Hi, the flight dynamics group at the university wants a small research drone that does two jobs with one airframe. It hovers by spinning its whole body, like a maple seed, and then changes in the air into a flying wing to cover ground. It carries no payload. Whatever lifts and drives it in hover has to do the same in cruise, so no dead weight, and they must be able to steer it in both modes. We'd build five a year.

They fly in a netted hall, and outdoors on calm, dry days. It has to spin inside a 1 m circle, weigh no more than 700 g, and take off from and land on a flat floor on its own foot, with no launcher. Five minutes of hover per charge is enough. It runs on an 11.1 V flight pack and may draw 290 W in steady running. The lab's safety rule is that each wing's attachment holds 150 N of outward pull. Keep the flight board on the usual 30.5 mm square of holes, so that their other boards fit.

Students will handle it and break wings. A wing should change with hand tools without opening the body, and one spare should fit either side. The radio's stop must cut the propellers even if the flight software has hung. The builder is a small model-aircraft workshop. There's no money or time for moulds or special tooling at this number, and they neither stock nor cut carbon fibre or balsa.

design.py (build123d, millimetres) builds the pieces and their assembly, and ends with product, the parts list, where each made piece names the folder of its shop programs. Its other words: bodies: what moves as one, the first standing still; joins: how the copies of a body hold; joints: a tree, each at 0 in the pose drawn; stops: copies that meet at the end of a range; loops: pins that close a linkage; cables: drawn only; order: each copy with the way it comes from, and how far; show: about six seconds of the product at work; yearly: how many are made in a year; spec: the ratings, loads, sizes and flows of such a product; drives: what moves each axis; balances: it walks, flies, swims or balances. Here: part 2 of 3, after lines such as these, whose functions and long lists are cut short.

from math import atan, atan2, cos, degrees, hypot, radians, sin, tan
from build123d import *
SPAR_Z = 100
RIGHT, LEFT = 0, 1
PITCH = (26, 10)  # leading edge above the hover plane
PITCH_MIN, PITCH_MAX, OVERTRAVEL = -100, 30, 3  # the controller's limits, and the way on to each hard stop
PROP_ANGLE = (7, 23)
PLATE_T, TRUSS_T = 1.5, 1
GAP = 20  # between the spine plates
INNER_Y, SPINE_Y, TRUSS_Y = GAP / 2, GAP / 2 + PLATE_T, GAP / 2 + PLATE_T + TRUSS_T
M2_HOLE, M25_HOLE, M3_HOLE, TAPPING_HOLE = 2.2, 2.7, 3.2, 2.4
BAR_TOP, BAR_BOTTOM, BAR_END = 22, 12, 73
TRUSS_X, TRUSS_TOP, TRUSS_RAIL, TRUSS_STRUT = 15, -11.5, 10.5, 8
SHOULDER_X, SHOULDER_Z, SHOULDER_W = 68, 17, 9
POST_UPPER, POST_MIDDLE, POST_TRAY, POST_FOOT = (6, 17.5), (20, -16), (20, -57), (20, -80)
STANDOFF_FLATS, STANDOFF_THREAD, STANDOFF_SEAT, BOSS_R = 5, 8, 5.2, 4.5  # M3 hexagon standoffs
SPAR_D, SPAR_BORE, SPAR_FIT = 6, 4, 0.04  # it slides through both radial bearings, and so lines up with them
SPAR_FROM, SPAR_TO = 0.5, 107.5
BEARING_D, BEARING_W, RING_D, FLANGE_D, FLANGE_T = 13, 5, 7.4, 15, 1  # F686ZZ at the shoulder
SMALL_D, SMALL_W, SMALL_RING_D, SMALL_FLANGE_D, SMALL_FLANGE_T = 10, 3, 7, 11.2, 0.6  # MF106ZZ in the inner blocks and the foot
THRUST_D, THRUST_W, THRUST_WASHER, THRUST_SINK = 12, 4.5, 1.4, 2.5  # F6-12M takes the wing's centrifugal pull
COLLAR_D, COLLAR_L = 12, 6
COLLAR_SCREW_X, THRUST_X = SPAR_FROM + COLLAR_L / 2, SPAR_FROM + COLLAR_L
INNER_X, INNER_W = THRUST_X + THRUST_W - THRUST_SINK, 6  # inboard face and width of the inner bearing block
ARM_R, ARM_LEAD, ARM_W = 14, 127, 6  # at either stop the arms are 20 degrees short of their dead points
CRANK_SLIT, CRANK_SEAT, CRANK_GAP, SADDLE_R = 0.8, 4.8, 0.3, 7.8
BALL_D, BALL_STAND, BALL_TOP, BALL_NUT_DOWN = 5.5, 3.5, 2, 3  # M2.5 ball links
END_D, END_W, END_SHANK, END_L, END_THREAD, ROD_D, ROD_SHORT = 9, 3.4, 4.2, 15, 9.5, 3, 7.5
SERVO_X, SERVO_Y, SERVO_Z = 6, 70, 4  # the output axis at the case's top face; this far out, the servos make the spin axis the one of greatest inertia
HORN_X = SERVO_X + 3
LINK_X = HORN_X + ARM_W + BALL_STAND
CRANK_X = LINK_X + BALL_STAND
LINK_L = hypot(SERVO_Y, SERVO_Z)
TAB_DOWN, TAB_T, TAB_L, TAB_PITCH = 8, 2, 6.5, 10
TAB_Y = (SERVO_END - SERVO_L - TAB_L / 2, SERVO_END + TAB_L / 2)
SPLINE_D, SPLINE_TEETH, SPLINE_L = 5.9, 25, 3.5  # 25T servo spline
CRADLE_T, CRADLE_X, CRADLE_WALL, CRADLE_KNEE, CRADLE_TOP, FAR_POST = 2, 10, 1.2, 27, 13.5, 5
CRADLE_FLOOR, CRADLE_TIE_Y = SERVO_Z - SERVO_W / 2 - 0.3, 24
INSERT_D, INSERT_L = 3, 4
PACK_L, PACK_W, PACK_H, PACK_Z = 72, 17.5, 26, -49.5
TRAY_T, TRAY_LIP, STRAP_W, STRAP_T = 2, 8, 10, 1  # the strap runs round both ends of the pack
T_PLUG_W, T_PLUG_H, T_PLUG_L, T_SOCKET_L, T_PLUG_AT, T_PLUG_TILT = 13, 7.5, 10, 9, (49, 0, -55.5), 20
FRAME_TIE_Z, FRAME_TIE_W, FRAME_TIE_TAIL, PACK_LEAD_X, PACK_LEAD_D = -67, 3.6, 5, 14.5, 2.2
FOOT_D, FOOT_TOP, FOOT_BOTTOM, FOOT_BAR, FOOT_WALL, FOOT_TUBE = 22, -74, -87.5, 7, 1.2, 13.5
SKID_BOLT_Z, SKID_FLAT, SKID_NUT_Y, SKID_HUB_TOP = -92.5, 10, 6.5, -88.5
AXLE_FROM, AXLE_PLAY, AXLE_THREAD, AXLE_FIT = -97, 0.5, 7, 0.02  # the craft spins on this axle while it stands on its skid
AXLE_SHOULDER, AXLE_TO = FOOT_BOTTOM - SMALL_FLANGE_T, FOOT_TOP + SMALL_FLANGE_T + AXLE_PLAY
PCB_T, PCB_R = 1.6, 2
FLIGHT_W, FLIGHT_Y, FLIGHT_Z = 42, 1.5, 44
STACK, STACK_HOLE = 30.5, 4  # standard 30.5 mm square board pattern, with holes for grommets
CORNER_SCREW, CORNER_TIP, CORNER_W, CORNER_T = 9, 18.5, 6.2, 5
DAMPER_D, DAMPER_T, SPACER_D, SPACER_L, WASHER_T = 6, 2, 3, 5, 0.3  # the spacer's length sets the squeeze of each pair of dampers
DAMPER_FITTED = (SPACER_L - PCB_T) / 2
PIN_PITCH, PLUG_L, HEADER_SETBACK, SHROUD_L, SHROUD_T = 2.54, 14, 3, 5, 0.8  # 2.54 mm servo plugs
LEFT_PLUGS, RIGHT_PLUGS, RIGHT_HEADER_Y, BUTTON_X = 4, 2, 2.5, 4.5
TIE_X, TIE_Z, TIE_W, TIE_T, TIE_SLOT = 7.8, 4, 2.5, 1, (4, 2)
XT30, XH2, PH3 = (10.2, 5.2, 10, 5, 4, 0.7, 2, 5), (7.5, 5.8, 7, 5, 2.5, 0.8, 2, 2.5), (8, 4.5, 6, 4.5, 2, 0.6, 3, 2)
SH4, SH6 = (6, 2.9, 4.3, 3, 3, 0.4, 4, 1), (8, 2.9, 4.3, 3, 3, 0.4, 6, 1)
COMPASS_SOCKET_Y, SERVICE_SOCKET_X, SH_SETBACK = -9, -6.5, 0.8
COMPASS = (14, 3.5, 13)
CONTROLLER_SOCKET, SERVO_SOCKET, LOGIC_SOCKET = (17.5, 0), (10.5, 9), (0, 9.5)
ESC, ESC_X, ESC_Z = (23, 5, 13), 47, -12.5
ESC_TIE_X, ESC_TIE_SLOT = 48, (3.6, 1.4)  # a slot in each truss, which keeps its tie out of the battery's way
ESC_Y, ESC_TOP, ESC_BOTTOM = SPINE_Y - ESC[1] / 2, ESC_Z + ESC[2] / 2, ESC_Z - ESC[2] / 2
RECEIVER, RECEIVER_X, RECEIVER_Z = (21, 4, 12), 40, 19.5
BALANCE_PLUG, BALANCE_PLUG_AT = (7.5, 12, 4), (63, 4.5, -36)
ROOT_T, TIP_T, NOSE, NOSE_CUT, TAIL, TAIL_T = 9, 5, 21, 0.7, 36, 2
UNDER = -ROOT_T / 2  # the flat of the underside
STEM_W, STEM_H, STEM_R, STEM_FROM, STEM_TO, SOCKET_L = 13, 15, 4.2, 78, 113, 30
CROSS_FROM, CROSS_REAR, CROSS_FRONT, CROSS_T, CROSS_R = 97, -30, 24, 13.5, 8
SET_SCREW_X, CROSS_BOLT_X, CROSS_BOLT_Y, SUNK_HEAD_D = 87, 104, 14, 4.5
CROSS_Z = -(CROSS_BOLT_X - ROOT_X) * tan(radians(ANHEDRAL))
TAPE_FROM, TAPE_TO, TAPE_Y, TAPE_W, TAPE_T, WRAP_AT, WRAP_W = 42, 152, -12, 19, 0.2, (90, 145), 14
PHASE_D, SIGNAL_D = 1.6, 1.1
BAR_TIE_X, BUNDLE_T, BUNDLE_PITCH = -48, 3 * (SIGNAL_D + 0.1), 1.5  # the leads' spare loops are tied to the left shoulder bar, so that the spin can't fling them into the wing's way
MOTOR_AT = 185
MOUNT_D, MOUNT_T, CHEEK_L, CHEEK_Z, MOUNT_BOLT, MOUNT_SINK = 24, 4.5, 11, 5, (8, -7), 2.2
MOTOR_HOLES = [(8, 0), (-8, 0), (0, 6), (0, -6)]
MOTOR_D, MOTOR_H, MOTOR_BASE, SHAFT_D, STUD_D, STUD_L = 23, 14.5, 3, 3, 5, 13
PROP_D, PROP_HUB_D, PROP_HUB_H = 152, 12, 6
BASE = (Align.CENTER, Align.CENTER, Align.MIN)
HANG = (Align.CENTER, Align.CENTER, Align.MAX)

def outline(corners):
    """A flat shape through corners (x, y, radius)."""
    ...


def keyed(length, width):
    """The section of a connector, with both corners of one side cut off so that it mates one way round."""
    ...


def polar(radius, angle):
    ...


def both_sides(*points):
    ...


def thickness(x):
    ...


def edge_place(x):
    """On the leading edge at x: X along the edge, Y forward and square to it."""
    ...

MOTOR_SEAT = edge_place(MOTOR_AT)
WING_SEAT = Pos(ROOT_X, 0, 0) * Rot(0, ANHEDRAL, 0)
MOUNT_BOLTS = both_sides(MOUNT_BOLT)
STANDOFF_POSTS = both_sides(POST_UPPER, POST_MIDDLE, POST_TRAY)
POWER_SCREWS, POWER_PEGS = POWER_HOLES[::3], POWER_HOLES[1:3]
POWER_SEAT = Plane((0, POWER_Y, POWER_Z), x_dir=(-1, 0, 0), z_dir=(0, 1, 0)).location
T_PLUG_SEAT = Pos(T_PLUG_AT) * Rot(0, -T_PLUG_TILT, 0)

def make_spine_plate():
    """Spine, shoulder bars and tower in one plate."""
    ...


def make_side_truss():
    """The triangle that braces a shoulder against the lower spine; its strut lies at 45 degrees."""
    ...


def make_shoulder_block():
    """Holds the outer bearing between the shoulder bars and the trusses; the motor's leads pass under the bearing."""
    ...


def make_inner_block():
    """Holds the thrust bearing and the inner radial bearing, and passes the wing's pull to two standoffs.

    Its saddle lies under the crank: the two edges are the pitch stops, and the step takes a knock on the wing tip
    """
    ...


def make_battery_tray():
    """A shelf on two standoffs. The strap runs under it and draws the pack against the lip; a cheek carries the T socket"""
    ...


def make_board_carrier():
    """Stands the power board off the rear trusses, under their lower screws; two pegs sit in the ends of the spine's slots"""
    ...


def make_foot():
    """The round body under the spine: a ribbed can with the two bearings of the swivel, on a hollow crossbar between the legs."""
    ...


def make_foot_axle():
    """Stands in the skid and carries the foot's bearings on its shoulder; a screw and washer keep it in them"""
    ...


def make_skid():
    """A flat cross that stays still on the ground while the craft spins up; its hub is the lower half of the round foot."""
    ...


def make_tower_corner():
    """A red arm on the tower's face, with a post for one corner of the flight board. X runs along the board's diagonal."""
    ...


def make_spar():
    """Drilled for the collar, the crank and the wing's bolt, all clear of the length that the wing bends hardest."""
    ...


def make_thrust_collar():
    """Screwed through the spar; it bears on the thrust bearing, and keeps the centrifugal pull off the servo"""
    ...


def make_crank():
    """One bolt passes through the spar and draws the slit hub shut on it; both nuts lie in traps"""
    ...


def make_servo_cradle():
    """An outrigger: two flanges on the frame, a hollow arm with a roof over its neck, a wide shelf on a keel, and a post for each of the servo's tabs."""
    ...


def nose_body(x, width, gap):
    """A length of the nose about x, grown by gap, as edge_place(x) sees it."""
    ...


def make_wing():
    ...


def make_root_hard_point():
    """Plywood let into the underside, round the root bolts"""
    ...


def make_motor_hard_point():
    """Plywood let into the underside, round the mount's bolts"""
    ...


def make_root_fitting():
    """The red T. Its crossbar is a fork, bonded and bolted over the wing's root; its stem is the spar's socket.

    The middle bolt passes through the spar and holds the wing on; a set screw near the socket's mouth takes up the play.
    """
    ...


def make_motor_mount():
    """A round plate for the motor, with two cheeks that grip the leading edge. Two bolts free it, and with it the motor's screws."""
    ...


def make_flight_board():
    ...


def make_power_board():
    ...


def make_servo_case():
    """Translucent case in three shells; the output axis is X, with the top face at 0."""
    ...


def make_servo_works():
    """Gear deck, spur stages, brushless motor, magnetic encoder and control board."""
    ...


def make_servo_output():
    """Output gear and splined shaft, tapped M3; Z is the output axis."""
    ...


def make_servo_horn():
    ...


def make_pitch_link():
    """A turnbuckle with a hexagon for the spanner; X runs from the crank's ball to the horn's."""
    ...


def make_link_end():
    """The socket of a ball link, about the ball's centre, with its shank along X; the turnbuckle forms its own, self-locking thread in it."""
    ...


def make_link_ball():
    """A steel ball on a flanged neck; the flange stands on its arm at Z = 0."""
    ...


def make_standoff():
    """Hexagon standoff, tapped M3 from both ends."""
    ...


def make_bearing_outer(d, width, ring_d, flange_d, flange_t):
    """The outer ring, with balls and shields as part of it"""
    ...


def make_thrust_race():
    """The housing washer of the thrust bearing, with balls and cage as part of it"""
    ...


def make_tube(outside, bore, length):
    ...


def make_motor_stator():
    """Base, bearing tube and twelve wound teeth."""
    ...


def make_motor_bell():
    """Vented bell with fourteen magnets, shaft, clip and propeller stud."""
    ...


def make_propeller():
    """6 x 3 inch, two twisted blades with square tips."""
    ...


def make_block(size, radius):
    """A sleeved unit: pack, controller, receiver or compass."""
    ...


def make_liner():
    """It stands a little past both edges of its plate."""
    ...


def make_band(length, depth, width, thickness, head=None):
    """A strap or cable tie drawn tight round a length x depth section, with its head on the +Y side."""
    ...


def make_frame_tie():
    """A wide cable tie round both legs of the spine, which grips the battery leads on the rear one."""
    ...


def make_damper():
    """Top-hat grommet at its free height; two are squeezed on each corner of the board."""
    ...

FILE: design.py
def make_header(plugs):
    """Right-angle header, three rows high, in a shroud with a keyway for each plug; its origin is on the board's edge."""
    wide, high = plugs * PIN_PITCH, 3 * PIN_PITCH
    with BuildPart() as header:
        Box(PIN_PITCH, wide + 2 * SHROUD_T, high + SHROUD_T, align=(Align.MAX, Align.CENTER, Align.MIN))
        with Locations((0, 0, high / 2)):
            Box(SHROUD_L, wide + 2 * SHROUD_T, high + 2 * SHROUD_T, align=(Align.MIN, Align.CENTER, Align.CENTER))
            Box(SHROUD_L, wide, high + 0.1, align=(Align.MIN, Align.CENTER, Align.CENTER), mode=Mode.SUBTRACT)
        with GridLocations(0, PIN_PITCH, 1, plugs):
            with Locations((0, 0, high)):
                Box(SHROUD_L, 1, SHROUD_T, align=(Align.MIN, Align.CENTER, Align.MIN), mode=Mode.SUBTRACT)
            for row in range(3):
                back, height = HEADER_SETBACK + row * PIN_PITCH, (row + 0.5) * PIN_PITCH
                with Locations((-back, 0, 0)):
                    Box(0.64, 0.64, height + 0.32, align=BASE)
                with Locations((-back, 0, height)):
                    Box(back + 6, 0.64, 0.64, align=(Align.MIN, Align.CENTER, Align.CENTER))
    return header.part


def make_servo_plug():
    """With a key on its signal side."""
    with BuildPart() as plug:
        Box(PLUG_L, PIN_PITCH - 0.14, 3 * PIN_PITCH, align=(Align.MIN, Align.CENTER, Align.CENTER))
        chamfer(plug.edges().filter_by(Axis.X).group_by(Axis.Y)[-1], 0.5)
        with Locations((0, 0, 1.5 * PIN_PITCH)):
            Box(SHROUD_L + 1, 0.8, SHROUD_T, align=(Align.MIN, Align.CENTER, Align.MIN))
        with Locations(*[(0, 0, row * PIN_PITCH) for row in (-1, 0, 1)]):
            Box(6.5, 0.6, 0.6, align=(Align.MIN, Align.CENTER, Align.CENTER), mode=Mode.SUBTRACT)
    return plug.part


def make_shroud(length, width, height, depth, grip, wall, pins, pitch):
    """The half of a keyed connector that has the pins; its mouth lies at Z = 0 and opens upward."""
    with BuildPart() as shroud:
        Box(length, width, height, align=HANG)
        extrude(keyed(length - 2 * wall, width - 2 * wall), -depth, mode=Mode.SUBTRACT)
        with Locations((0, 0, -depth)), GridLocations(pitch, 0, pins, 1):
            Cylinder(0.15 * pitch, depth - 1, align=BASE)
    return shroud.part


def make_nose(length, width, height, depth, grip, wall, pins, pitch):
    """The half that has the contacts; its nose points down from Z = 0, and is a friction fit in the shroud."""
    with BuildPart() as nose:
        Box(length, width, grip, align=BASE)
        extrude(keyed(length - 2 * wall + 0.02, width - 2 * wall + 0.02), -depth)
        with GridLocations(pitch, 0, pins, 1):
            Hole(0.15 * pitch, depth)
    return nose.part


def make_arming_button():
    """Right-angle latching push switch; its origin is on the board's edge."""
    with BuildPart() as button:
        Box(7, 4, 4, align=(Align.CENTER, Align.MAX, Align.MIN))
        with Locations(Plane.XZ), Locations((0, 2)):
            Cylinder(1.3, 5, align=HANG)
    return button.part


def make_t_half(length, blades):
    """Half of a T connector, ribbed for the fingers; it mates at X = 0, with two blades or two slots that form the T.

    The pack's half has the slots, so that no live metal is bare when it is unplugged
    """
    side = -1 if blades else 1
    with BuildPart() as half:
        with Locations((side * length / 2, 0, 0)):
            Box(length, T_PLUG_W, T_PLUG_H)
            fillet(half.edges().filter_by(Axis.X), 1.5)
            with GridLocations(2.5, 0, 3, 1), Locations((0, 0, T_PLUG_H / 2), (0, 0, -T_PLUG_H / 2)):
                Box(0.8, T_PLUG_W, 0.8, mode=Mode.SUBTRACT)
        with BuildSketch(Plane.YZ):
            for y, angle in ((3, 0), (-3, 90)):
                with Locations((y, 0)):
                    Rectangle(4, 1.6 if blades else 1.56, rotation=angle)
        extrude(amount=7, mode=Mode.ADD if blades else Mode.SUBTRACT)
    return half.part


def make_lead_tape():
    """Tape over the three motor leads, stuck down along both edges."""
    wide, high = 1.5 * PHASE_D + 0.6, PHASE_D + 0.3
    with BuildPart() as tape:
        with BuildSketch(Plane.YZ):
            Rectangle(TAPE_W, TAPE_T, align=(Align.CENTER, Align.MAX))
            add(outline([(-wide - 2 - TAPE_T, 0, 0), (-wide - TAPE_T, -high - TAPE_T, 1), (wide + TAPE_T, -high - TAPE_T, 1), (wide + 2 + TAPE_T, 0, 0)]))
            add(outline([(-wide - 2, 0, 0), (-wide, -high, 0.8), (wide, -high, 0.8), (wide + 2, 0, 0)]), mode=Mode.SUBTRACT)
        extrude(amount=TAPE_TO - TAPE_FROM)
    return tape.part


def make_tape_patch(x):
    """A turn of tape round the underside of the nose."""
    with BuildPart() as patch:
        add(nose_body(x, WRAP_W, TAPE_T))
        add(nose_body(x, WRAP_W + 2, 0.02), mode=Mode.SUBTRACT)
        with Locations((0, 0, -0.3)):
            Box(2 * WRAP_W, NOSE - 2, ROOT_T, align=(Align.CENTER, Align.MAX, Align.MAX), mode=Mode.INTERSECT)
    return patch.part


# ======== Standard parts

def make_cap_screw(d, length):
    """ISO 4762, M2."""
    with BuildPart() as screw:
        Cylinder(0.95 * d, d, align=BASE)
        Cylinder(d / 2, length, align=HANG)
        chamfer([screw.edges().sort_by(Axis.Z)[k] for k in (0, -1)], 0.1 * d)
        with BuildSketch(Plane.XY.offset(d)):
            RegularPolygon(0.375 * d, 6, major_radius=False)
        extrude(amount=-0.55 * d, mode=Mode.SUBTRACT)
    return screw.part


def make_button_screw(d, length):
    """ISO 7380, M2.5 and M3."""
    head, height, key = {2.5: (4.7, 1.4, 1.5), 3: (5.7, 1.65, 2)}[d]
    with BuildPart() as screw:
        with BuildSketch(Plane.XZ):
            with BuildLine():
                Polyline((0.4 * d, height), (0, height), (0, -length), (0.38 * d, -length), (d / 2, 0.12 * d - length), (d / 2, 0), (head / 2, 0), (head / 2, 0.25))
                RadiusArc((head / 2, 0.25), (0.4 * d, height), -d)
            make_face()
        revolve(axis=Axis.Z)
        with BuildSketch(Plane.XY.offset(height)):
            RegularPolygon(key / 2, 6, major_radius=False)
        extrude(amount=-0.6 * height, mode=Mode.SUBTRACT)
    return screw.part


def make_sunk_screw(length):
    """ISO 10642, M2."""
    with BuildPart() as screw:
        Cylinder(2 / 2, length, align=HANG)
        chamfer(screw.edges().sort_by(Axis.Z)[0], 0.2)
        Cone(2 / 2, SUNK_HEAD_D / 2, (SUNK_HEAD_D - 2) / 2, align=HANG)
        with BuildSketch():
            RegularPolygon(1.3 / 2, 6, major_radius=False)
        extrude(amount=-0.9, mode=Mode.SUBTRACT)
    return screw.part


def make_tapping_screw(d, length):
    """Pan head, cross recess."""
    head, height = {2.2: (4.2, 1.8), 2.9: (5.5, 2.4)}[d]
    with BuildPart() as screw:
        with BuildSketch(Plane.XZ):
            add(outline([(0, -length, 0), (0.1 * d, -length, 0), (d / 2, 0.8 * d - length, 0), (d / 2, 0, 0), (head / 2, 0, 0), (head / 2, height, height / 2), (0, height, 0)]))
        revolve(axis=Axis.Z)
        with Locations((0, 0, height)):
            for angle in (0, 90):
                Box(d, 0.2 * d, height / 2, rotation=(0, 0, angle), align=HANG, mode=Mode.SUBTRACT)
    return screw.part


def make_locknut(d):
    """ISO 10511, with its nylon collar."""
    flats, height, collar = {2: (4, 1.6, 0.6), 2.5: (5, 2, 0.75), 5: (8, 4.7, 1.5)}[d]
    with BuildPart() as nut:
        with BuildSketch():
            RegularPolygon(flats / 2, 6, major_radius=False)
        extrude(amount=height)
        Cylinder(0.47 * flats, height + collar, align=BASE)
        fillet(nut.edges().group_by(Axis.Z)[-1], collar / 2)
        Hole(d / 2)
    return nut.part


def make_set_screw(length):
    """ISO 4026, M2."""
    with BuildPart() as screw:
        Cylinder(2 / 2, length, align=HANG)
        chamfer(screw.edges().sort_by(Axis.Z)[0], 0.25)
        with BuildSketch():
            RegularPolygon(0.9 / 2, 6, major_radius=False)
        extrude(amount=-1.5, mode=Mode.SUBTRACT)
    return screw.part


def make_insert():
    with BuildPart() as insert:
        Cylinder(INSERT_D / 2, INSERT_L, align=HANG)
        Hole(2 / 2)
    return insert.part


# ======== Places

SIDES = (RIGHT, LEFT)
HUB = Pos(0, 0, SPAR_Z)
ALONG_X, ALONG_Y, AGAINST_Y, DOWN = Plane.YZ.location, Rot(-90, 0, 0), Rot(90, 0, 0), Rot(180, 0, 0)

half = [HUB * Rot(0, 0, 180 * s) for s in SIDES]
spar_at = [half[s] * Rot(PITCH[s], 0, 0) for s in SIDES]
crank_at = [spar_at[s] * Rot(ARM_LEAD, 0, 0) * Pos(CRANK_X, 0, 0) * ALONG_X for s in SIDES]
servo_at = [half[s] * Pos(SERVO_X, SERVO_Y, SERVO_Z) for s in SIDES]
output_at = [servo_at[s] * Rot(PITCH[s] + ARM_LEAD, 0, 0) * ALONG_X for s in SIDES]
horn_at = [output_at[s] * Pos(0, 0, HORN_X - SERVO_X) for s in SIDES]
link_at = [half[s] * Pos(LINK_X, *polar(ARM_R, PITCH[s] + ARM_LEAD)) * Rot(degrees(atan2(SERVO_Z, SERVO_Y)), 0, 0) * ALONG_X for s in SIDES]
end_at = [at * end for at in link_at for end in (Pos(), Pos(LINK_L, 0, 0) * Rot(0, 0, 180))]
ball_at = [seat for s in SIDES for seat in (crank_at[s] * Pos(ARM_R, 0, 0) * DOWN, horn_at[s] * Pos(ARM_R, 0, ARM_W))]
bearing_at = [at * Pos(SHOULDER_X + SHOULDER_W / 2 + FLANGE_T, 0, 0) * ALONG_X * DOWN for at in half]
small_at = [*[at * Pos(INNER_X + INNER_W + SMALL_FLANGE_T, 0, 0) * ALONG_X * DOWN for at in half],
            HUB * Pos(0, 0, AXLE_SHOULDER), HUB * Pos(0, 0, FOOT_TOP + SMALL_FLANGE_T) * DOWN]
wing_at = [spar_at[s] * WING_SEAT for s in SIDES]
mount_at = [wing_at[s] * MOTOR_SEAT for s in SIDES]
motor_at = [mount_at[s] * Pos(0, MOUNT_T, 0) * ALONG_Y for s in SIDES]
prop_at = [motor_at[s] * Rot(0, 0, PROP_ANGLE[s]) for s in SIDES]
board_at = HUB * Plane((0, FLIGHT_Y, FLIGHT_Z), x_dir=(-1, 0, 0), z_dir=(0, 1, 0)).location
corner_at = [HUB * Pos(0, -SPINE_Y, FLIGHT_Z) * ALONG_Y * Rot(0, 0, 45 + 90 * k) for k in range(4)]
stack_at = [at * Pos(2 ** 0.5 * STACK / 2, 0, FLIGHT_Y - DAMPER_FITTED + SPINE_Y) for at in corner_at]
header_at = [board_at * Pos(FLIGHT_W / 2, 0, PCB_T), board_at * Pos(-FLIGHT_W / 2, RIGHT_HEADER_Y, PCB_T) * Rot(0, 0, 180)]
plug_at = [at * Pos(0, (k - (n - 1) / 2) * PIN_PITCH, 1.5 * PIN_PITCH) for at, n in zip(header_at, (LEFT_PLUGS, RIGHT_PLUGS)) for k in range(n)]
compass_plug_at = board_at * Pos(FLIGHT_W / 2 - SH_SETBACK, COMPASS_SOCKET_Y, PCB_T + SH4[1] / 2) * ALONG_X
service_at = board_at * Pos(SERVICE_SOCKET_X, FLIGHT_W / 2 - SH_SETBACK, PCB_T + SH6[1] / 2) * Rot(0, 0, 90) * ALONG_X
power_at = HUB * POWER_SEAT
controller_plug_at = [power_at * Pos(x, y, PCB_T + XT30[4]) * Rot(0, 0, 90) * DOWN for x, y in reversed(both_sides(CONTROLLER_SOCKET))]
supply_plug_at = [power_at * Pos(x, y, PCB_T + XH2[2]) for x, y in both_sides(SERVO_SOCKET)]
logic_plug_at = power_at * Pos(*LOGIC_SOCKET, PCB_T + PH3[2])
t_plug_at = HUB * T_PLUG_SEAT


def on_faces(post, y, rear=0):
    """Screw seats at a pair of posts: the rear two, which may stand further out, then the front two."""
    return [half[s] * Pos(x, y + more, z) * ALONG_Y for s, more in zip(SIDES, (rear, 0)) for x, z in both_sides(post)]


if __name__ == "__main__":
    spine, truss, standoff, shoulder, inner = make_spine_plate(), make_side_truss(), make_standoff(), make_shoulder_block(), make_inner_block()
    spar, collar, crank, cradle = make_spar(), make_thrust_collar(), make_crank(), make_servo_cradle()
    link, link_end, ball = make_pitch_link(), make_link_end(), make_link_ball()
    wing, root_ply, motor_ply, fitting, mount = make_wing(), make_root_hard_point(), make_motor_hard_point(), make_root_fitting(), make_motor_mount()
    case, works, output, horn = make_servo_case(), make_servo_works(), make_servo_output(), make_servo_horn()
    stator, bell, propeller, corner = make_motor_stator(), make_motor_bell(), make_propeller(), make_tower_corner()
    outer_ring, inner_ring = make_bearing_outer(BEARING_D, BEARING_W, RING_D, FLANGE_D, FLANGE_T), make_tube(RING_D, SPAR_D, BEARING_W)
    small_outer, small_inner = make_bearing_outer(SMALL_D, SMALL_W, SMALL_RING_D, SMALL_FLANGE_D, SMALL_FLANGE_T), make_tube(SMALL_RING_D, SPAR_D, SMALL_W)
    thrust_race, thrust_washer = make_thrust_race(), make_tube(THRUST_D - 0.2, SPAR_D, THRUST_WASHER)
    damper, spacer, washer = make_damper(), make_tube(SPACER_D, M2_HOLE, SPACER_L), make_tube(5, M2_HOLE, WASHER_T)
    esc, plug, tape, liner, insert = make_block(ESC, 1.5), make_servo_plug(), make_lead_tape(), make_liner(), make_insert()
    xt30_socket, xt30_plug, xh_socket, xh_plug = make_nose(*XT30), make_shroud(*XT30), make_shroud(*XH2), make_nose(*XH2)
    inner_patch, outer_patch = (edge_place(x) * make_tape_patch(x) for x in WRAP_AT)
    tower_tie = make_band(2 * TIE_X - TIE_T, PLATE_T + COMPASS[1], TIE_W, TIE_T, (4, 2.5, 4))
    esc_tie = make_band(ESC[1] + TRUSS_T, ESC[2], TIE_W, TIE_T, (4, 2, 4))
    phase_tie = make_band(TRUSS_T + PHASE_D + 0.1, TRUSS_TOP - ESC_BOTTOM, TIE_W, TIE_T, (4, 2.5, 4))
    bar_tie = make_band(PLATE_T + BUNDLE_T, BAR_TOP - BAR_BOTTOM, TIE_W, TIE_T, (4, 2.5, 4))
    arm_under = CRADLE_FLOOR - CRADLE_T
    servo_tie = make_band(2 * CRADLE_X + SIGNAL_D + 0.1, CRADLE_TOP - arm_under, TIE_W, TIE_T, (6, 4.5, 4))
    socket_tie = make_band(T_PLUG_W + TRAY_T, T_PLUG_H, TIE_W, TIE_T, (4, 2.5, 4))
    m3 = {length: make_button_screw(3, length) for length in (6, 10)}
    m2 = {length: make_cap_screw(2, length) for length in (5, 10, 12, 14)}
    short_tapping, long_tapping, foot_screw = make_tapping_screw(2.2, 6.5), make_tapping_screw(2.2, 9.5), make_tapping_screw(2.9, 9.5)
    m2_nut, m25_nut, prop_nut = make_locknut(2), make_locknut(2.5), make_locknut(STUD_D)
    collar_screw, root_bolt, link_screw, set_screw = make_sunk_screw(COLLAR_D), make_sunk_screw(18), make_button_screw(2.5, 12), make_set_screw(5)
    cross_at = [(at * Pos(CROSS_BOLT_X, y, z), grip) for at in spar_at for y, z, grip in ((CROSS_BOLT_Y, CROSS_Z, CROSS_T), (-CROSS_BOLT_Y, CROSS_Z, CROSS_T), (0, 0, STEM_H))]

    assembly = Compound(children=[
        *[at * Pos(0, SPINE_Y, 0) * AGAINST_Y * spine for at in half],  # Spine plate
        *[at * Pos(0, y, 0) * AGAINST_Y * truss for at in half for y in (TRUSS_Y, -SPINE_Y)],  # Side truss
        *[HUB * Pos(x, -INNER_Y, z) * ALONG_Y * standoff for x, z in STANDOFF_POSTS],  # Standoff
        *[at * m3[10] for at in on_faces(POST_UPPER, TRUSS_Y + CRADLE_T)],  # Upper frame screw
        *[at * m3[10] for at in on_faces(POST_MIDDLE, TRUSS_Y + CRADLE_T)],  # Middle frame screw
        *[at * m3[10] for at in on_faces(POST_TRAY, TRUSS_Y, CRADLE_T)],  # Truss screw
        *[at * foot_screw for at in on_faces(POST_FOOT, SPINE_Y)],  # Foot screw
        *[at * Pos(SHOULDER_X, 0, 0) * shoulder for at in half],  # Shoulder block
        *[at * long_tapping for at in on_faces((SHOULDER_X, SHOULDER_Z), SPINE_Y)],  # Upper shoulder screw
        *[at * long_tapping for at in on_faces((SHOULDER_X, -SHOULDER_Z), TRUSS_Y)],  # Lower shoulder screw
        *[at * inner for at in half],  # Inner block
        *[at * outer_ring for at in bearing_at],  # Bearing outer ring
        *[at * inner_ring for at in bearing_at],  # Bearing inner ring
        *[at * small_outer for at in small_at],  # Small bearing outer ring
        *[at * small_inner for at in small_at],  # Small bearing inner ring
        *[at * Pos(THRUST_X + THRUST_W, 0, 0) * ALONG_X * thrust_race for at in half],  # Thrust bearing race
        *[at * Pos(THRUST_X, 0, 0) * ALONG_X * thrust_washer for at in half],  # Thrust bearing washer
        *[at * spar for at in spar_at],  # Spar
        *[at * Pos(SPAR_FROM, 0, 0) * ALONG_X * collar for at in spar_at],  # Thrust collar
        *[at * Pos(COLLAR_SCREW_X, COLLAR_D / 2, 0) * ALONG_Y * collar_screw for at in spar_at],  # Collar screw
        *[at * crank for at in crank_at],  # Crank
        *[at * Pos(0, CRANK_SEAT, ARM_W / 2) * ALONG_Y * m2[12] for at in crank_at],  # Crank bolt
        *[at * Pos(0, -CRANK_SEAT, ARM_W / 2) * AGAINST_Y * Rot(0, 0, 90) * m2_nut for at in crank_at],  # Crank nut
        *[at * link for at in link_at],  # Pitch link
        *[at * link_end for at in end_at],  # Link end
        *[at * ball for at in ball_at],  # Link ball
        *[at * Pos(0, 0, BALL_STAND + BALL_TOP) * link_screw for at in ball_at],  # Link screw
        *[at * Pos(0, 0, -BALL_NUT_DOWN) * DOWN * m25_nut for at in ball_at],  # Link nut
        *[at * cradle for at in half],  # Servo cradle
        *[at * case for at in servo_at],  # Servo case
        *[at * works for at in servo_at],  # Servo works
        *[at * output for at in output_at],  # Servo output
        *[at * Pos(TAB_T - TAB_DOWN, y, z) * ALONG_X * short_tapping for at in servo_at for y in TAB_Y for z in (TAB_PITCH / 2, -TAB_PITCH / 2)],  # Servo screw
        *[at * horn for at in horn_at],  # Servo horn
        *[at * Pos(0, 0, ARM_W - 1) * m3[6] for at in horn_at],  # Horn screw
        *[at * Pos(-(SIGNAL_D + 0.1) / 2, CRADLE_TIE_Y, (CRADLE_TOP + arm_under) / 2) * AGAINST_Y * servo_tie for at in half],  # Servo tie
        *[at * wing for at in wing_at],  # Wing
        *[at * Pos(0, 0, UNDER) * root_ply for at in wing_at],  # Root hard point
        *[at * Pos(0, 0, -thickness(MOTOR_AT) / 2) * motor_ply for at in mount_at],  # Motor hard point
        *[at * fitting for at in spar_at],  # Root fitting
        *[at * Pos(SET_SCREW_X, 0, STEM_H / 2) * insert for at in spar_at],  # Root insert
        *[at * Pos(SET_SCREW_X, 0, (SPAR_D - SPAR_FIT) / 2 + 5) * set_screw for at in spar_at],  # Root set screw
        *[at * Pos(0, 0, grip / 2) * root_bolt for at, grip in cross_at],  # Root bolt
        *[at * Pos(0, 0, -grip / 2) * DOWN * m2_nut for at, grip in cross_at],  # Root nut
        *[at * mount for at in mount_at],  # Motor mount
        *[at * Pos(x, y, CHEEK_Z) * m2[14] for at in mount_at for x, y in MOUNT_BOLTS],  # Mount bolt
        *[at * Pos(x, y, -CHEEK_Z) * DOWN * m2_nut for at in mount_at for x, y in MOUNT_BOLTS],  # Mount nut
        *[at * stator for at in motor_at],  # Motor stator
        *[at * bell for at in prop_at],  # Motor bell
        *[at * Pos(x, y, MOUNT_SINK - MOUNT_T) * DOWN * m2[5] for at in motor_at for x, y in MOTOR_HOLES],  # Motor screw
        *[at * Pos(0, 0, MOTOR_H) * propeller for at in prop_at],  # Propeller
        *[at * Pos(0, 0, MOTOR_H + PROP_HUB_H) * prop_nut for at in prop_at],  # Propeller nut
        *[at * Pos(TAPE_FROM, TAPE_Y, UNDER) * tape for at in wing_at],  # Lead tape
        *[at * inner_patch for at in wing_at],  # Inner tape patch
        *[at * outer_patch for at in wing_at],  # Outer tape patch
        *[at * Pos(0, INNER_Y, PACK_Z + 0.2) * liner for at in half],  # Battery liner
        HUB * make_battery_tray(),  # Battery tray-1
        HUB * Pos(0, 0, PACK_Z + PACK_H / 2) * make_block((PACK_L, PACK_W, PACK_H), 2),  # Battery-1
        HUB * Pos(-TRAY_T / 2, 0, PACK_Z + (PACK_H - TRAY_T) / 2) * AGAINST_Y * make_band(PACK_L + TRAY_T, PACK_H + TRAY_T, STRAP_W, STRAP_T),  # Battery strap-1
        t_plug_at * make_t_half(T_PLUG_L, blades=False),  # Battery plug-1
        t_plug_at * make_t_half(T_SOCKET_L, blades=True),  # Battery socket-1
        t_plug_at * Pos(-T_SOCKET_L / 2, TRAY_T / 2, 0) * ALONG_X * DOWN * socket_tie,  # Socket tie-1
        HUB * Pos(0, 0, FRAME_TIE_Z) * make_frame_tie(),  # Frame tie-1
        HUB * Pos(BALANCE_PLUG_AT) * make_block(BALANCE_PLUG, 0.5),  # Balance plug-1
        HUB * make_foot(),  # Foot-1
        HUB * make_foot_axle(),  # Foot axle-1
        HUB * Pos(0, 0, AXLE_TO) * make_tube(7, M3_HOLE, 0.5),  # Axle washer-1
        HUB * Pos(0, 0, AXLE_TO + 0.5) * m3[6],  # Axle screw-1
        Location() * make_skid(),  # Skid-1
        HUB * Pos(0, -SKID_FLAT, SKID_BOLT_Z) * AGAINST_Y * make_button_screw(2.5, 20),  # Skid bolt-1
        HUB * Pos(0, SKID_NUT_Y, SKID_BOLT_Z) * ALONG_Y * m25_nut,  # Skid nut-1
        HUB * make_board_carrier(),  # Board carrier-1
        power_at * make_power_board(),  # Power board-1
        *[power_at * Pos(x, y, PCB_T) * short_tapping for x, y in POWER_SCREWS],  # Power board screw
        *[at * xt30_socket for at in controller_plug_at],  # Controller socket
        *[at * xt30_plug for at in controller_plug_at],  # Controller plug
        *[at * xh_socket for at in supply_plug_at],  # Servo supply socket
        *[at * xh_plug for at in supply_plug_at],  # Servo supply plug
        logic_plug_at * make_shroud(*PH3),  # Logic socket-1
        logic_plug_at * make_nose(*PH3),  # Logic plug-1
        *[at * Pos(ESC_X, ESC_Y, ESC_Z) * esc for at in half],  # Speed controller
        *[at * Pos(ESC_TIE_X, ESC_Y + TRUSS_T / 2, ESC_Z) * ALONG_X * esc_tie for at in half],  # Controller tie
        *[at * Pos(ESC_TIE_X, (TRUSS_T + PHASE_D + 0.1) / 2 - TRUSS_Y, (TRUSS_TOP + ESC_BOTTOM) / 2) * ALONG_X * phase_tie for at in half],  # Phase tie
        HUB * Pos(BAR_TIE_X, (PLATE_T - BUNDLE_T) / 2 - SPINE_Y, SHOULDER_Z) * ALONG_X * bar_tie,  # Shoulder tie-1
        *[at * corner for at in corner_at],  # Tower corner
        *[at * Pos(2 ** 0.5 * CORNER_SCREW, 0, PLATE_T) * short_tapping for at in corner_at],  # Corner screw
        *[at * insert for at in stack_at],  # Corner insert
        HUB * Pos(0, COMPASS[1] / 2 - INNER_Y, FLIGHT_Z) * make_block(COMPASS, 0.5),  # Compass-1
        *[HUB * Pos(0, (PLATE_T + COMPASS[1]) / 2 - SPINE_Y, FLIGHT_Z + z) * tower_tie for z in (TIE_Z, -TIE_Z)],  # Tower tie
        *[at * face * damper for face in (Pos(), Pos(0, 0, SPACER_L) * DOWN) for at in stack_at],  # Damper
        *[at * spacer for at in stack_at],  # Damper spacer
        board_at * make_flight_board(),  # Flight board-1
        *[at * Pos(0, 0, SPACER_L) * washer for at in stack_at],  # Flight board washer
        *[at * Pos(0, 0, SPACER_L + WASHER_T) * m2[10] for at in stack_at],  # Flight board screw
        header_at[0] * make_header(LEFT_PLUGS),  # Left header-1
        header_at[1] * make_header(RIGHT_PLUGS),  # Right header-1
        *[at * plug for at in plug_at],  # Plug
        compass_plug_at * make_shroud(*SH4),  # Compass socket-1
        compass_plug_at * make_nose(*SH4),  # Compass plug-1
        service_at * make_shroud(*SH6),  # Service socket-1
        board_at * Pos(BUTTON_X, FLIGHT_W / 2, PCB_T) * make_arming_button(),  # Arming button-1
        HUB * Pos(RECEIVER_X, RECEIVER[1] / 2 - INNER_Y, RECEIVER_Z) * make_block(RECEIVER, 1),  # Receiver-1
    ])


# ======== The product

def point(place, *local):
    return list((place * Pos(*local)).position)


def way(place, *local):
    return list((place * Pos(*local)).position - place.position)


def of(side, piece, count=1):
    """One side's copies of a piece that has so many on each side."""
    return [f"{piece}-{side * count + k + 1}" for k in range(count)]


def one(side, piece):
    return of(side, piece)[0]


def copies(piece, *numbers):
    return [f"{piece}-{n}" for n in numbers]


def put(names, direction=None, travel=30):
    names = [names] if isinstance(names, str) else names
    return {"put": names, "from": direction, "travel": travel} if direction else {"put": names}


def tied(*names):
    return {"put": list(names), "in_place": "tied"}

def group(name, *steps):
    return {"group": name, "steps": list(steps)}


def named(steps):
    """Every copy that these steps bring in."""
    return [name for step in steps for name in (named(step["steps"]) if "group" in step else step["put"]) if not name.startswith("@")]


def made(folder, material, finish):
    return {"folder": folder, "material": material, "finish": finish}


def bought(name, material, finish, grams, **more):
    return {"bought": name, "material": material, "finish": finish, "grams": grams, **more}


def tapped(d, pitch, start, end, male=False):
    return {"male": male, "d": d, "pitch": pitch, "from": list(start), "to": list(end)}


NAME = ("right", "left")
FRONT, REAR, UP, BELOW = [0, -1, 0], [0, 1, 0], [0, 0, 1], [0, 0, -1]
BLACK, CARBON, RED, BLUE, WHITE = "#1b1b1e plastic", "#232326 anodised", "#d0202e plastic", "#1f6fb4 plastic", "white plastic"
SERVO = "brushless digital servo 11.1 V, current limit 3 A, metal gears, 1.5 N m, 0.06 s for 60 degrees, travel 180 degrees, 25T, 34 x 20 x 33"
MOTOR = "brushless outrunner motor 1806, 2300 rpm/V, 11.1 V 12 A"
BEARING, SMALL_BEARING = "flanged ball bearing F686ZZ 6 x 13 x 5", "flanged ball bearing MF106ZZ 6 x 10 x 3"
THRUST_BEARING, BALL_LINK = "thrust ball bearing F6-12M 6 x 12 x 4.5", "ball link M2.5 with flanged steel ball 5.5"

pieces = {
    "Spine plate": made("spine_plate", "aluminium 7075-T6", CARBON),
    "Side truss": made("side_truss", "aluminium 7075-T6", CARBON),
    "Shoulder block": made("shoulder_block", "PA12", BLACK),
    "Inner block": made("inner_block", "PA12", BLACK),
    "Spar": made("spar", "aluminium 7075-T6", "black anodised"),
    "Thrust collar": {**made("thrust_collar", "aluminium 6061-T6", "black anodised"),
                      "threads": [tapped(2, 0.4, (-SPAR_D / 2, 0, COLLAR_L / 2), (-COLLAR_D / 2, 0, COLLAR_L / 2))]},
    "Crank": made("crank", "PA12", BLACK),
    "Servo cradle": made("servo_cradle", "PA12", BLACK),
    "Wing": made("wing", "cedar", "#f4f0e8 varnish"),
    "Root hard point": made("root_hard_point", "plywood", "plywood"),
    "Motor hard point": made("motor_hard_point", "plywood", "plywood"),
    "Root fitting": made("root_fitting", "PA12", RED),
    "Motor mount": made("motor_mount", "PA12", BLACK),
    "Battery tray": made("battery_tray", "PA12", BLACK),
    "Board carrier": made("board_carrier", "PA12", BLACK),
    "Foot": made("foot", "PA12", BLACK),
    "Foot axle": {**made("foot_axle", "aluminium 7075-T6", "aluminium"), "threads": [tapped(3, 0.5, (0, 0, AXLE_TO), (0, 0, AXLE_TO - AXLE_THREAD))]},
    "Skid": made("skid", "PA12", BLACK),
    "Tower corner": made("tower_corner", "PA12", RED),
    "Flight board": made("flight_board", "FR4", "#1c5a32 plastic"),
    "Power board": made("power_board", "FR4", "#15171a plastic"),
    "Standoff": bought("hexagon standoff M3, 5 across flats x 20, tapped both ends", "aluminium 6061-T6", "black anodised", 0.8,
                       threads=[tapped(3, 0.5, (0, 0, 0), (0, 0, STANDOFF_THREAD)), tapped(3, 0.5, (0, 0, GAP), (0, 0, GAP - STANDOFF_THREAD))]),
    "Bearing outer ring": bought(BEARING, "bearing steel 100Cr6", "steel", 2.4),
    "Bearing inner ring": bought(BEARING, "bearing steel 100Cr6", "steel", 0.6),
    "Small bearing outer ring": bought(SMALL_BEARING, "bearing steel 100Cr6", "steel", 0.6),
    "Small bearing inner ring": bought(SMALL_BEARING, "bearing steel 100Cr6", "steel", 0.25),
    "Thrust bearing race": bought(THRUST_BEARING, "bearing steel 100Cr6", "steel", 1.3),
    "Thrust bearing washer": bought(THRUST_BEARING, "bearing steel 100Cr6", "steel", 0.8),
    "Pitch link": bought("turnbuckle M2.5 x 55", "aluminium 7075-T6", "#1f6fb4 anodised", 1,
                         threads=[tapped(2.5, -0.45, (tip, 0, 0), (tip + way_in * END_THREAD, 0, 0), male=True) for tip, way_in in ((ROD_SHORT, 1), (LINK_L - ROD_SHORT, -1))]),
    "Link end": bought(BALL_LINK, "PA6", BLUE, 0.3),
    "Link ball": bought(BALL_LINK, "steel", "steel", 0.6),
    "Servo case": bought(SERVO, "PC", "#7f94a3 clear", 7),
    "Servo works": bought(SERVO, "steel", "#59625f plastic", 32),
    "Servo output": bought(SERVO, "steel", "steel", 4, threads=[tapped(3, 0.5, (0, 0, HORN_X - SERVO_X + SPLINE_L), (0, 0, HORN_X - SERVO_X + SPLINE_L - 6))]),
    "Servo horn": bought("heavy servo horn 25T, 14 mm arm, with a trap for an M2.5 nut", "PA6-GF30", WHITE, 1.4),
    "Motor stator": bought(MOTOR, "steel", "#2c2d31 paint", 11, threads=[tapped(2, 0.4, (x, y, 0), (x, y, MOTOR_BASE)) for x, y in MOTOR_HOLES]),
    "Motor bell": bought(MOTOR, "steel", "#2c2d31 paint", 8, threads=[tapped(STUD_D, 0.8, (0, 0, MOTOR_H + STUD_L), (0, 0, MOTOR_H + 3), male=True)]),
    "Propeller": bought("propeller 6 x 3 inch, 5 mm bore", "PA6-GF30", BLACK, 4),
    "Speed controller": bought("brushless speed controller 20 A, 2 to 4 cells, low-voltage cut-off, bullet sockets for the motor", "FR4", BLUE, 6),
    "Battery": bought("lithium-polymer battery 11.1 V 850 mAh 45 C with balance lead", "PET", "#26242b plastic", 76),
    "Battery plug": bought("T plug 50 A, female half", "PA6", "#a81f26 plastic", 2),
    "Battery socket": bought("T plug 50 A, male half", "PA6", "#a81f26 plastic", 2),
    "Balance plug": bought("balance plug JST XH, 4 pins", "PA6", WHITE, 0.4),
    "Battery strap": bought("hook-and-loop strap 10 x 250", "fabric", "black fabric", 1.5, flexible=True),
    "Battery liner": bought("self-adhesive PVC film, 0.5 mm", "PVC", BLACK, 1, flexible=True),
    "Receiver": bought("2.4 GHz receiver 5 V, S.BUS, two antennas", "FR4", BLUE, 2),
    "Compass": bought("three-axis compass sensor module 3.3 V, I2C", "FR4", BLUE, 1),
    "Left header": bought("shrouded, keyed right-angle header 3 x 4, 2.54 mm", "PBT-GF30", BLACK, 1.2),
    "Right header": bought("shrouded, keyed right-angle header 3 x 2, 2.54 mm", "PBT-GF30", BLACK, 0.6),
    "Plug": bought("keyed servo plug, 3 pins, 2.54 mm, gold contacts, 3 A", "PBT-GF30", BLACK, 0.4),
    "Controller socket": bought("XT30 board socket, 15 A, 30 A peak", "PA6", BLACK, 0.9),
    "Controller plug": bought("XT30 plug, 15 A, 30 A peak", "PA6", BLACK, 0.9),
    "Servo supply socket": bought("JST XH board socket, 2 pins, 3 A", "PA6", WHITE, 0.25),
    "Servo supply plug": bought("JST XH plug, 2 pins, 3 A", "PA6", WHITE, 0.25),
    "Logic socket": bought("JST PH board socket, 3 pins, 2 A", "PA6", WHITE, 0.2),
    "Logic plug": bought("JST PH plug, 3 pins, 2 A", "PA6", WHITE, 0.2),
    "Compass socket": bought("JST SH board socket, 4 pins", "PA6", WHITE, 0.1),
    "Compass plug": bought("JST SH plug, 4 pins", "PA6", WHITE, 0.1),
    "Service socket": bought("JST SH board socket, 6 pins", "PA6", BLACK, 0.1),
    "Arming button": bought("right-angle latching push switch 12 V 100 mA", "PA6", BLACK, 0.4),
    "Damper": bought("silicone top-hat grommet 6 x 2, for a 4 mm hole", "silicone", "#a81f26 rubber", 0.05),
    "Damper spacer": bought("tube spacer M2, 3 x 5", "brass C360", "brass", 0.15),
    **{name: bought("cable tie 2.5 mm, red", "PA6", RED, 0.2, flexible=True) for name in ("Tower tie", "Socket tie")},
    **{name: bought("cable tie 2.5 mm, black", "PA6", BLACK, 0.2, flexible=True) for name in ("Controller tie", "Phase tie", "Shoulder tie")},
    "Servo tie": bought("cable tie 2.5 mm, blue", "PA6", BLUE, 0.3, flexible=True),
    "Frame tie": bought("cable tie 3.6 mm, black", "PA6", BLACK, 0.7, flexible=True),
    "Lead tape": bought("PVC tape 19 mm", "PVC", BLUE, 0.6, flexible=True),
    **{name: bought("PVC tape 14 mm", "PVC", BLUE, 0.05, flexible=True) for name in ("Inner tape patch", "Outer tape patch")},
    **{name: {"bought": "INSERT M2x4"} for name in ("Root insert", "Corner insert")},
    # Screws into metal go in with threadlocker; every nut has a nylon collar.
    **{name: {"bought": size, "finish": "blackened steel"} for name, size in {
        "Upper frame screw": "ISO7380 M3x10", "Middle frame screw": "ISO7380 M3x10", "Truss screw": "ISO7380 M3x10", "Foot screw": "TAPPING 2.9x9.5",
        "Horn screw": "ISO7380 M3x6", "Link screw": "ISO7380 M2.5x12", "Motor screw": "ISO4762 M2x5", "Servo screw": "TAPPING 2.2x6.5",
        "Collar screw": "ISO10642 M2x12", "Crank bolt": "ISO4762 M2x12", "Axle screw": "ISO7380 M3x6", "Axle washer": "ISO7089 M3",
        "Corner screw": "TAPPING 2.2x6.5", "Power board screw": "TAPPING 2.2x6.5", "Flight board screw": "ISO4762 M2x10", "Flight board washer": "ISO7089 M2",
        "Propeller nut": "ISO7040 M5"}.items()},
    **{name: {"bought": size, "finish": "stainless steel"} for name, size in {
        "Upper shoulder screw": "TAPPING 2.2x9.5", "Lower shoulder screw": "TAPPING 2.2x9.5", "Root bolt": "ISO10642 M2x18", "Root set screw": "ISO4026 M2x5",
        "Mount bolt": "ISO4762 M2x14", "Skid bolt": "ISO7380 M2.5x20", "Root nut": "ISO10511 M2", "Mount nut": "ISO10511 M2", "Crank nut": "ISO10511 M2",
        "Skid nut": "ISO10511 M2.5", "Link nut": "ISO10511 M2.5"}.items()},
}

# The skid stands on the ground, and everything else spins on it; in flight it is carried along.
bodies = {"skid": ["Skid-1", "Skid bolt-1", "Skid nut-1", "Foot axle-1", "Axle washer-1", "Axle screw-1", *copies("Small bearing inner ring", 3, 4)], "hub": []}
joints = [{"name": "spin", "type": "hinge", "on": "skid", "moves": "hub", "at": point(HUB, 0, 0, POST_FOOT[1]), "axis": UP}]
loops, stops, drives, side_groups, side_steps = [], [], [], [], []
power_sockets = [*copies("Controller socket", 1, 2), *copies("Servo supply socket", 1, 2), "Logic socket-1"]
power_plugs = [name.replace("socket", "plug") for name in power_sockets]
flight_sockets = ["Left header-1", "Right header-1", "Compass socket-1", "Service socket-1", "Arming button-1"]
joins = [
    ["Compass-1", "Spine plate-2", "glue"], ["Receiver-1", "Spine plate-2", "glue"],  # double-sided tape
    *[[name, "Battery tray-1", "glue"] for name in ("Battery socket-1", *copies("Standoff", 5, 6))],
    *[[ring, "Foot-1", "press"] for ring in copies("Small bearing outer ring", 3, 4)],
    ["Small bearing inner ring-4", "Foot axle-1", "glue"],  # retaining compound
    *[[f"Corner insert-{n}", f"Tower corner-{n}", "press"] for n in range(1, 5)],  # knurled, and melted in
    *[[name, "Flight board-1", "solder"] for name in flight_sockets], *[[name, "Power board-1", "solder"] for name in power_sockets],
    *[[f"Plug-{k + 1}", "Left header-1" if k < LEFT_PLUGS else "Right header-1", "press"] for k in range(LEFT_PLUGS + RIGHT_PLUGS)],  # sprung contacts
    *[[name, name.replace("plug", "socket"), "press"] for name in (*power_plugs, "Compass plug-1", "Battery plug-1")],
    *[[tie, held, "tie"] for tie in copies("Tower tie", 1, 2) for held in ("Compass-1", "Spine plate-2")],
    *[["Battery strap-1", held, "tie"] for held in ("Battery-1", "Battery tray-1")],
    *[["Socket tie-1", held, "tie"] for held in ("Battery socket-1", "Battery tray-1")],
    ["Shoulder tie-1", "Spine plate-2", "tie"],
    *[["Frame tie-1", held, "tie"] for held in copies("Spine plate", 1, 2)]]

for s, side in enumerate(NAME):
    out, inward, axis = way(half[s], 1, 0, 0), way(half[s], -1, 0, 0), way(half[s], 1, 0, 0)
    ends, balls, link_screws, link_nuts = (of(s, piece, 2) for piece in ("Link end", "Link ball", "Link screw", "Link nut"))
    root_bolts, root_nuts, standoffs = of(s, "Root bolt", 3), of(s, "Root nut", 3), copies("Standoff", s + 1, s + 3)
    (near_truss, far_truss), patches = of(s, "Side truss", 2), [one(s, "Inner tape patch"), one(s, "Outer tape patch")]
    outer_bearing, small_bearing = ([one(s, f"{piece} {ring} ring") for ring in ("outer", "inner")] for piece in ("Bearing", "Small bearing"))

    bodies[f"{side} wing"] = [
        *[one(s, piece) for piece in ("Spar", "Thrust collar", "Collar screw", "Thrust bearing washer", "Crank", "Crank bolt", "Crank nut", "Root fitting", "Root insert",
                                      "Root set screw", "Wing", "Root hard point", "Motor hard point", "Motor mount", "Motor stator", "Lead tape")],
        outer_bearing[1], small_bearing[1], balls[0], link_screws[0], link_nuts[0], *root_bolts, *root_nuts,
        *of(s, "Mount bolt", 2), *of(s, "Mount nut", 2), *of(s, "Motor screw", 4), *patches]
    bodies[f"{side} horn"] = [one(s, "Servo output"), one(s, "Servo horn"), one(s, "Horn screw"), balls[1], link_screws[1], link_nuts[1]]
    bodies[f"{side} link"] = [one(s, "Pitch link"), *ends]
    bodies[f"{side} propeller"] = [one(s, "Motor bell"), one(s, "Propeller"), one(s, "Propeller nut")]

    travel = [PITCH_MIN - OVERTRAVEL - PITCH[s], PITCH_MAX + OVERTRAVEL - PITCH[s]]
    joints += [
        {"name": f"{side} servo", "type": "hinge", "on": "hub", "moves": f"{side} horn", "at": point(horn_at[s], 0, 0, 0), "axis": axis, "range": travel},
        {"name": f"{side} link pin", "type": "hinge", "on": f"{side} horn", "moves": f"{side} link", "at": point(link_at[s], LINK_L, 0, 0), "axis": axis},
        {"name": f"{side} wing pitch", "type": "hinge", "on": "hub", "moves": f"{side} wing", "at": point(half[s], SHOULDER_X, 0, 0), "axis": axis, "range": travel},
        {"name": f"{side} propeller", "type": "hinge", "on": f"{side} wing", "moves": f"{side} propeller", "at": point(motor_at[s], 0, 0, MOTOR_H / 2), "axis": way(motor_at[s], 0, 0, 1)}]
    loops.append({"between": [f"{side} link", f"{side} wing"], "type": "ball", "at": point(link_at[s], 0, 0, 0), "axis": axis})
    stops += [{"joint": f"{side} wing pitch", "at": end, "between": [one(s, "Crank"), one(s, "Inner block")]} for end in travel]
    # The servo holds the propeller's gyroscopic moment: 0.27 N m in hover, 0.46 at full propeller speed, with 690 degrees/s left for the cyclic stroke.
    drives += [
        {"joint": f"{side} servo", "by": [one(s, "Servo case"), one(s, "Servo output")], "rated": 0.5, "peak": 1.5, "speed": 1000},
        {"joint": f"{side} propeller", "by": [one(s, "Motor stator"), one(s, "Motor bell")], "rated": 0.03, "peak": 0.05, "speed": 120000}]

    joins += [
        [small_bearing[0], one(s, "Inner block"), "press"], [outer_bearing[0], one(s, "Shoulder block"), "press"],
        *[[name, one(s, "Inner block"), "glue"] for name in standoffs],
        [one(s, "Crank"), one(s, "Spar"), "clamp"],
        [one(s, "Root insert"), one(s, "Root fitting"), "press"],  # knurled, and melted in
        *[[one(s, piece), one(s, "Wing"), "glue"] for piece in ("Root hard point", "Motor hard point", "Root fitting")],
        *[[tape_name, one(s, "Wing"), "glue"] for tape_name in (one(s, "Lead tape"), *patches)],  # self-adhesive, and peels off
        [one(s, "Battery liner"), one(s, "Spine plate"), "glue"],
        [one(s, "Speed controller"), near_truss, "glue"],  # double-sided tape
        [one(s, "Controller tie"), one(s, "Speed controller"), "tie"], [one(s, "Controller tie"), near_truss, "tie"],
        [one(s, "Phase tie"), far_truss, "tie"], [one(s, "Servo tie"), one(s, "Servo cradle"), "tie"]]

    under, over, ahead = way(wing_at[s], 0, 0, -1), way(wing_at[s], 0, 0, 1), way(motor_at[s], 0, 0, 1)
    spar_top, spar_bottom = way(spar_at[s], 0, 0, 1), way(spar_at[s], 0, 0, -1)
    side_groups += [
        group(f"{side} inner bearing", put(one(s, "Inner block")), put(standoffs, REAR, 25), put(small_bearing, out, 20)),
        group(f"{side} outer bearing", put(one(s, "Shoulder block")), put(outer_bearing, out, 12)),
        group(f"{side} link", put(one(s, "Pitch link")), *[put([ends[k], balls[k]], way(end_at[2 * s + k], -1, 0, 0), 12) for k in (0, 1)]),
        group(f"{side} spar",
              put(one(s, "Spar")), put(one(s, "Crank"), inward), put(one(s, "Crank nut"), way(crank_at[s], 0, -1, 0), 10), put(one(s, "Crank bolt"), way(crank_at[s], 0, 1, 0), 15),
              put(link_nuts[0], out, 10), put(f"@{side} link", inward, 25), put(link_screws[0], inward, 15),
              put(f"@{side} inner bearing", inward, 35), put([one(s, "Thrust bearing race"), one(s, "Thrust bearing washer")], inward, 15),
              put(one(s, "Thrust collar"), inward, 15), put(one(s, "Collar screw"), way(spar_at[s], 0, 1, 0), 15), put(f"@{side} outer bearing", out, 55)),
        group(f"{side} horn", put(one(s, "Servo horn")), put(link_nuts[1], inward, 10)),
        group(f"{side} servo",
              put(one(s, "Servo cradle")), put([one(s, piece) for piece in ("Servo case", "Servo works", "Servo output")], out, 45),
              put(of(s, "Servo screw", 4), out, 15), put(f"@{side} horn", out, 10), put(one(s, "Horn screw"), out, 12)),
        group(f"{side} truss", put(near_truss), put(one(s, "Speed controller"), way(half[s], 0, -1, 0), 10), tied(one(s, "Controller tie"))),
        group(f"{side} motor",
              put(one(s, "Motor mount")), put([one(s, "Motor stator"), one(s, "Motor bell")], ahead, 10), put(of(s, "Motor screw", 4), way(motor_at[s], 0, 0, -1), 25)),
        group(f"{side} wing",
              put(one(s, "Wing")), put([one(s, "Root hard point"), one(s, "Motor hard point")], under, 10),
              put(one(s, "Root fitting"), way(wing_at[s], -1, 0, 0), 40), put(one(s, "Root insert"), spar_top, 10), put(root_bolts[:2], spar_top, 20), put(root_nuts[:2], spar_bottom, 10),
              put(f"@{side} motor", ahead, 20), put(of(s, "Mount bolt", 2), over, 15), put(of(s, "Mount nut", 2), under, 10),
              put([one(s, "Lead tape"), *patches], under, 10))]
    side_steps += [
        put(link_screws[1], out, 15), tied(one(s, "Servo tie")),
        put(f"@{side} wing", out, 40), put(root_bolts[2], spar_top, 20), put(root_nuts[2], spar_bottom, 10), put(one(s, "Root set screw"), spar_top, 10),
        tied(one(s, "Phase tie")), put(one(s, "Propeller"), ahead, 20), put(one(s, "Propeller nut"), ahead, 12)]

FACE_SCREWS = ("Upper frame screw", "Middle frame screw", "Truss screw", "Lower shoulder screw")
order = [
    group("flight board", put("Flight board-1"), *[put(name, REAR, 12) for name in flight_sockets],
          put(copies("Damper", 1, 2, 3, 4), FRONT, 10), put(copies("Damper", 5, 6, 7, 8), REAR, 10), put(copies("Damper spacer", 1, 2, 3, 4), REAR, 10)),
    group("power board", put("Power board-1"), put(power_sockets, REAR, 12)),
    group("tray", put("Battery tray-1"), put(copies("Standoff", 5, 6), REAR, 25), put("Battery socket-1", FRONT, 20), tied("Socket tie-1")),
    group("skid", put("Skid-1"), put("Foot axle-1", UP, 15), put("Skid bolt-1", FRONT), put("Skid nut-1", REAR, 10)),
    group("foot", put("Foot-1"), *[put([f"Small bearing {ring} ring-{n}" for ring in ("outer", "inner")], direction, 10) for n, direction in ((3, BELOW), (4, UP))],
          put("@skid", BELOW, 20), put("Axle washer-1", UP, 10), put("Axle screw-1", UP, 10)),
    group("rear plate", put("Spine plate-1"), put("Battery liner-1", FRONT, 10)),
    *side_groups,
    put("Spine plate-2"), put("Battery liner-2", REAR, 10),
    put(copies("Tower corner", 1, 2, 3, 4), FRONT, 15), put(copies("Corner screw", 1, 2, 3, 4), REAR, 10), put(copies("Corner insert", 1, 2, 3, 4), REAR, 10),
    put(["Compass-1", "Receiver-1"], REAR, 10), tied(*copies("Tower tie", 1, 2)),
    put("@flight board", REAR, 15), put(copies("Flight board washer", 1, 2, 3, 4), REAR, 10), put(copies("Flight board screw", 1, 2, 3, 4), REAR, 15),
    # Each unit drops onto its pegs in the front plate, and the rear plate onto theirs.
    put("@foot", REAR, 80), put(of(LEFT, "Foot screw", 2), FRONT, 15), put("@tray", REAR, 25),
    {"put": ["@left spar"], "path": [[0, 30, 0], [0, 0, -3], [0, 50, 0]]}, put("@right spar", REAR, 40), put(of(LEFT, "Upper shoulder screw", 2), FRONT, 15),
    put("@rear plate", REAR, 75), put(of(RIGHT, "Foot screw", 2) + of(RIGHT, "Upper shoulder screw", 2), REAR, 15),
    put("Side truss-4", REAR, 10), put("@right truss", REAR, 15), put("@right servo", REAR, 55), put("Board carrier-1", REAR, 10),
    put([name for piece in FACE_SCREWS for name in of(RIGHT, piece, 2)], REAR, 80),
    put("Side truss-2", FRONT, 10), put("@left truss", FRONT, 15), put("@left servo", FRONT, 55),
    put([name for piece in FACE_SCREWS for name in of(LEFT, piece, 2)], FRONT, 80),
    put("@power board", REAR, 10), put(copies("Power board screw", 1, 2), REAR, 10), tied("Frame tie-1"), put(power_plugs, REAR, 10),
    *[put(f"Plug-{k + 1}", way(at, 1, 0, 0), 10) for k, at in enumerate(plug_at)], put("Compass plug-1", way(compass_plug_at, 0, 0, 1), 6), tied("Shoulder tie-1"),
    *side_steps,
    put("Battery-1", [1, 0, 0], 115), tied("Battery strap-1"),
    put("Balance plug-1", [1, 0, 0], 15), put("Battery plug-1", way(t_plug_at, 1, 0, 0), 10),  # both hang on the pack's leads, and come with it
]
bodies["hub"] = [name for name in named(order) if not any(name in body for body in bodies.values())]


def cable(d, colour, *legs):
    """A lead through legs (body, place, points). A point of six numbers brings its direction; the others follow their neighbours."""
    spots = [(body, place, p) for body, place, points in legs for p in points]
    at = [Vector(point(place, *p[:3])) for _, place, p in spots]
    runs = [(b - a).normalized() for a, b in zip(at, at[1:])]
    ways = [Vector(way(place, *p[3:])) if p[3:] else runs[max(k - 1, 0)] + runs[min(k, len(runs) - 1)] for k, (_, place, p) in enumerate(spots)]
    return {"d": d, "finish": f"{colour} rubber", "through": [[body, list(p), list(w.normalized())] for (body, _, _), p, w in zip(spots, at, ways)]}


def hub_cable(d, colour, *points, place=HUB):
    return cable(d, colour, ("hub", place, points))


def ribbon(d, colours, *points, across=(0, 1, 0), upright=()):
    """Cores side by side along one way through the hub. At its last point they lie along across, at the upright points one above the other."""
    across, rows = Vector(across), []
    for k, (_, p, w) in reversed(list(enumerate(hub_cable(d, "", *points)["through"]))):
        if k in upright:
            across = Vector(0, 0, 1 if across.Z > 0 else -1)
        across = (across - Vector(w) * across.dot(Vector(w))).normalized()
        rows.insert(0, (Vector(p), across, w))
    return [{"d": d, "finish": f"{colour} rubber", "through": [["hub", list(p + n * (k - (len(colours) - 1) / 2) * (d + 0.1)), w] for p, n, w in rows]} for k, colour in enumerate(colours)]


def on_hub(place, local, heading):
    """A lead's end on a plug, with its direction."""
    return (*point(HUB.inverse() * place, *local), *way(place, *heading))


def into_plug(number):
    return on_hub(plug_at[number - 1], (PLUG_L, 0, 0), (-1, 0, 0))


def into_nose(place, size):
    return on_hub(place, (0, 0, size[4]), (0, 0, -1))


def in_bar_tie(loop, heading):
    """A place under the shoulder tie. The inner loop (0) and the outer one (1) each run outward (-1) below, and back (1) above."""
    return BAR_TIE_X, -SPINE_Y - BUNDLE_T / 2, SHOULDER_Z + heading * (loop + 0.5) * BUNDLE_PITCH, heading, 0, 0


# Rails
#   11.1 V, 30 A at most: battery > T plug (the main disconnect) > 1.5 mm2 pair, tied to the frame > 30 A fuse on the power board
#     > an XT30 and a 1 mm2 pair to each 20 A speed controller, and a 5 A fuse, an XH plug and a 0.3 mm2 pair to each servo's motor.
#   5 V, 2 A regulator on the power board, for logic alone (0.2 A) > PH plug > plug 4 > flight board, receiver and the servos' own boards.
#   3.3 V, 0.6 A regulator on the flight board > microcontroller, stop circuit, gyro and compass.
# Motors: three 20 AWG phases each, plugged into their controller; about 3 A in hover, 12 A at most, sensorless. Throttle: plug 1 (left) and plug 2 (right).
# Servos: driver and encoder inside the case, 1 A each at the rated torque and 3 A at most; pulses from plug 3 (right wing) and plug 5 (left wing).
# Receiver: plug 6. Compass: I2C on an SH plug. Programs, gains and logs pass through the SH socket on the flight board's top edge.
# Stop: both throttles pass an AND gate, which opens only through the latching arming button and a second chip. That chip reads the receiver itself,
#   and shuts the gate on the radio's stop switch, a lost link or a missed heartbeat of the microcontroller.
# Spin: the throttles are governed to 640 rpm, inside the gyro's 667; the accelerometer stands off the axis and reads the spin beyond that.
# The flight pack has no protection chip, which would drop the craft: the third core of plug 4 reports its voltage, and the controllers cut off at 3 V a cell.
WIRE_RED, WIRE_BLACK, WIRE_WHITE, WIRE_BROWN, WIRE_ORANGE, WIRE_GREEN = "#b3202a", "#141416", "#d8d8d4", "#4a1c14", "#d0502a", "#3c8a4a"
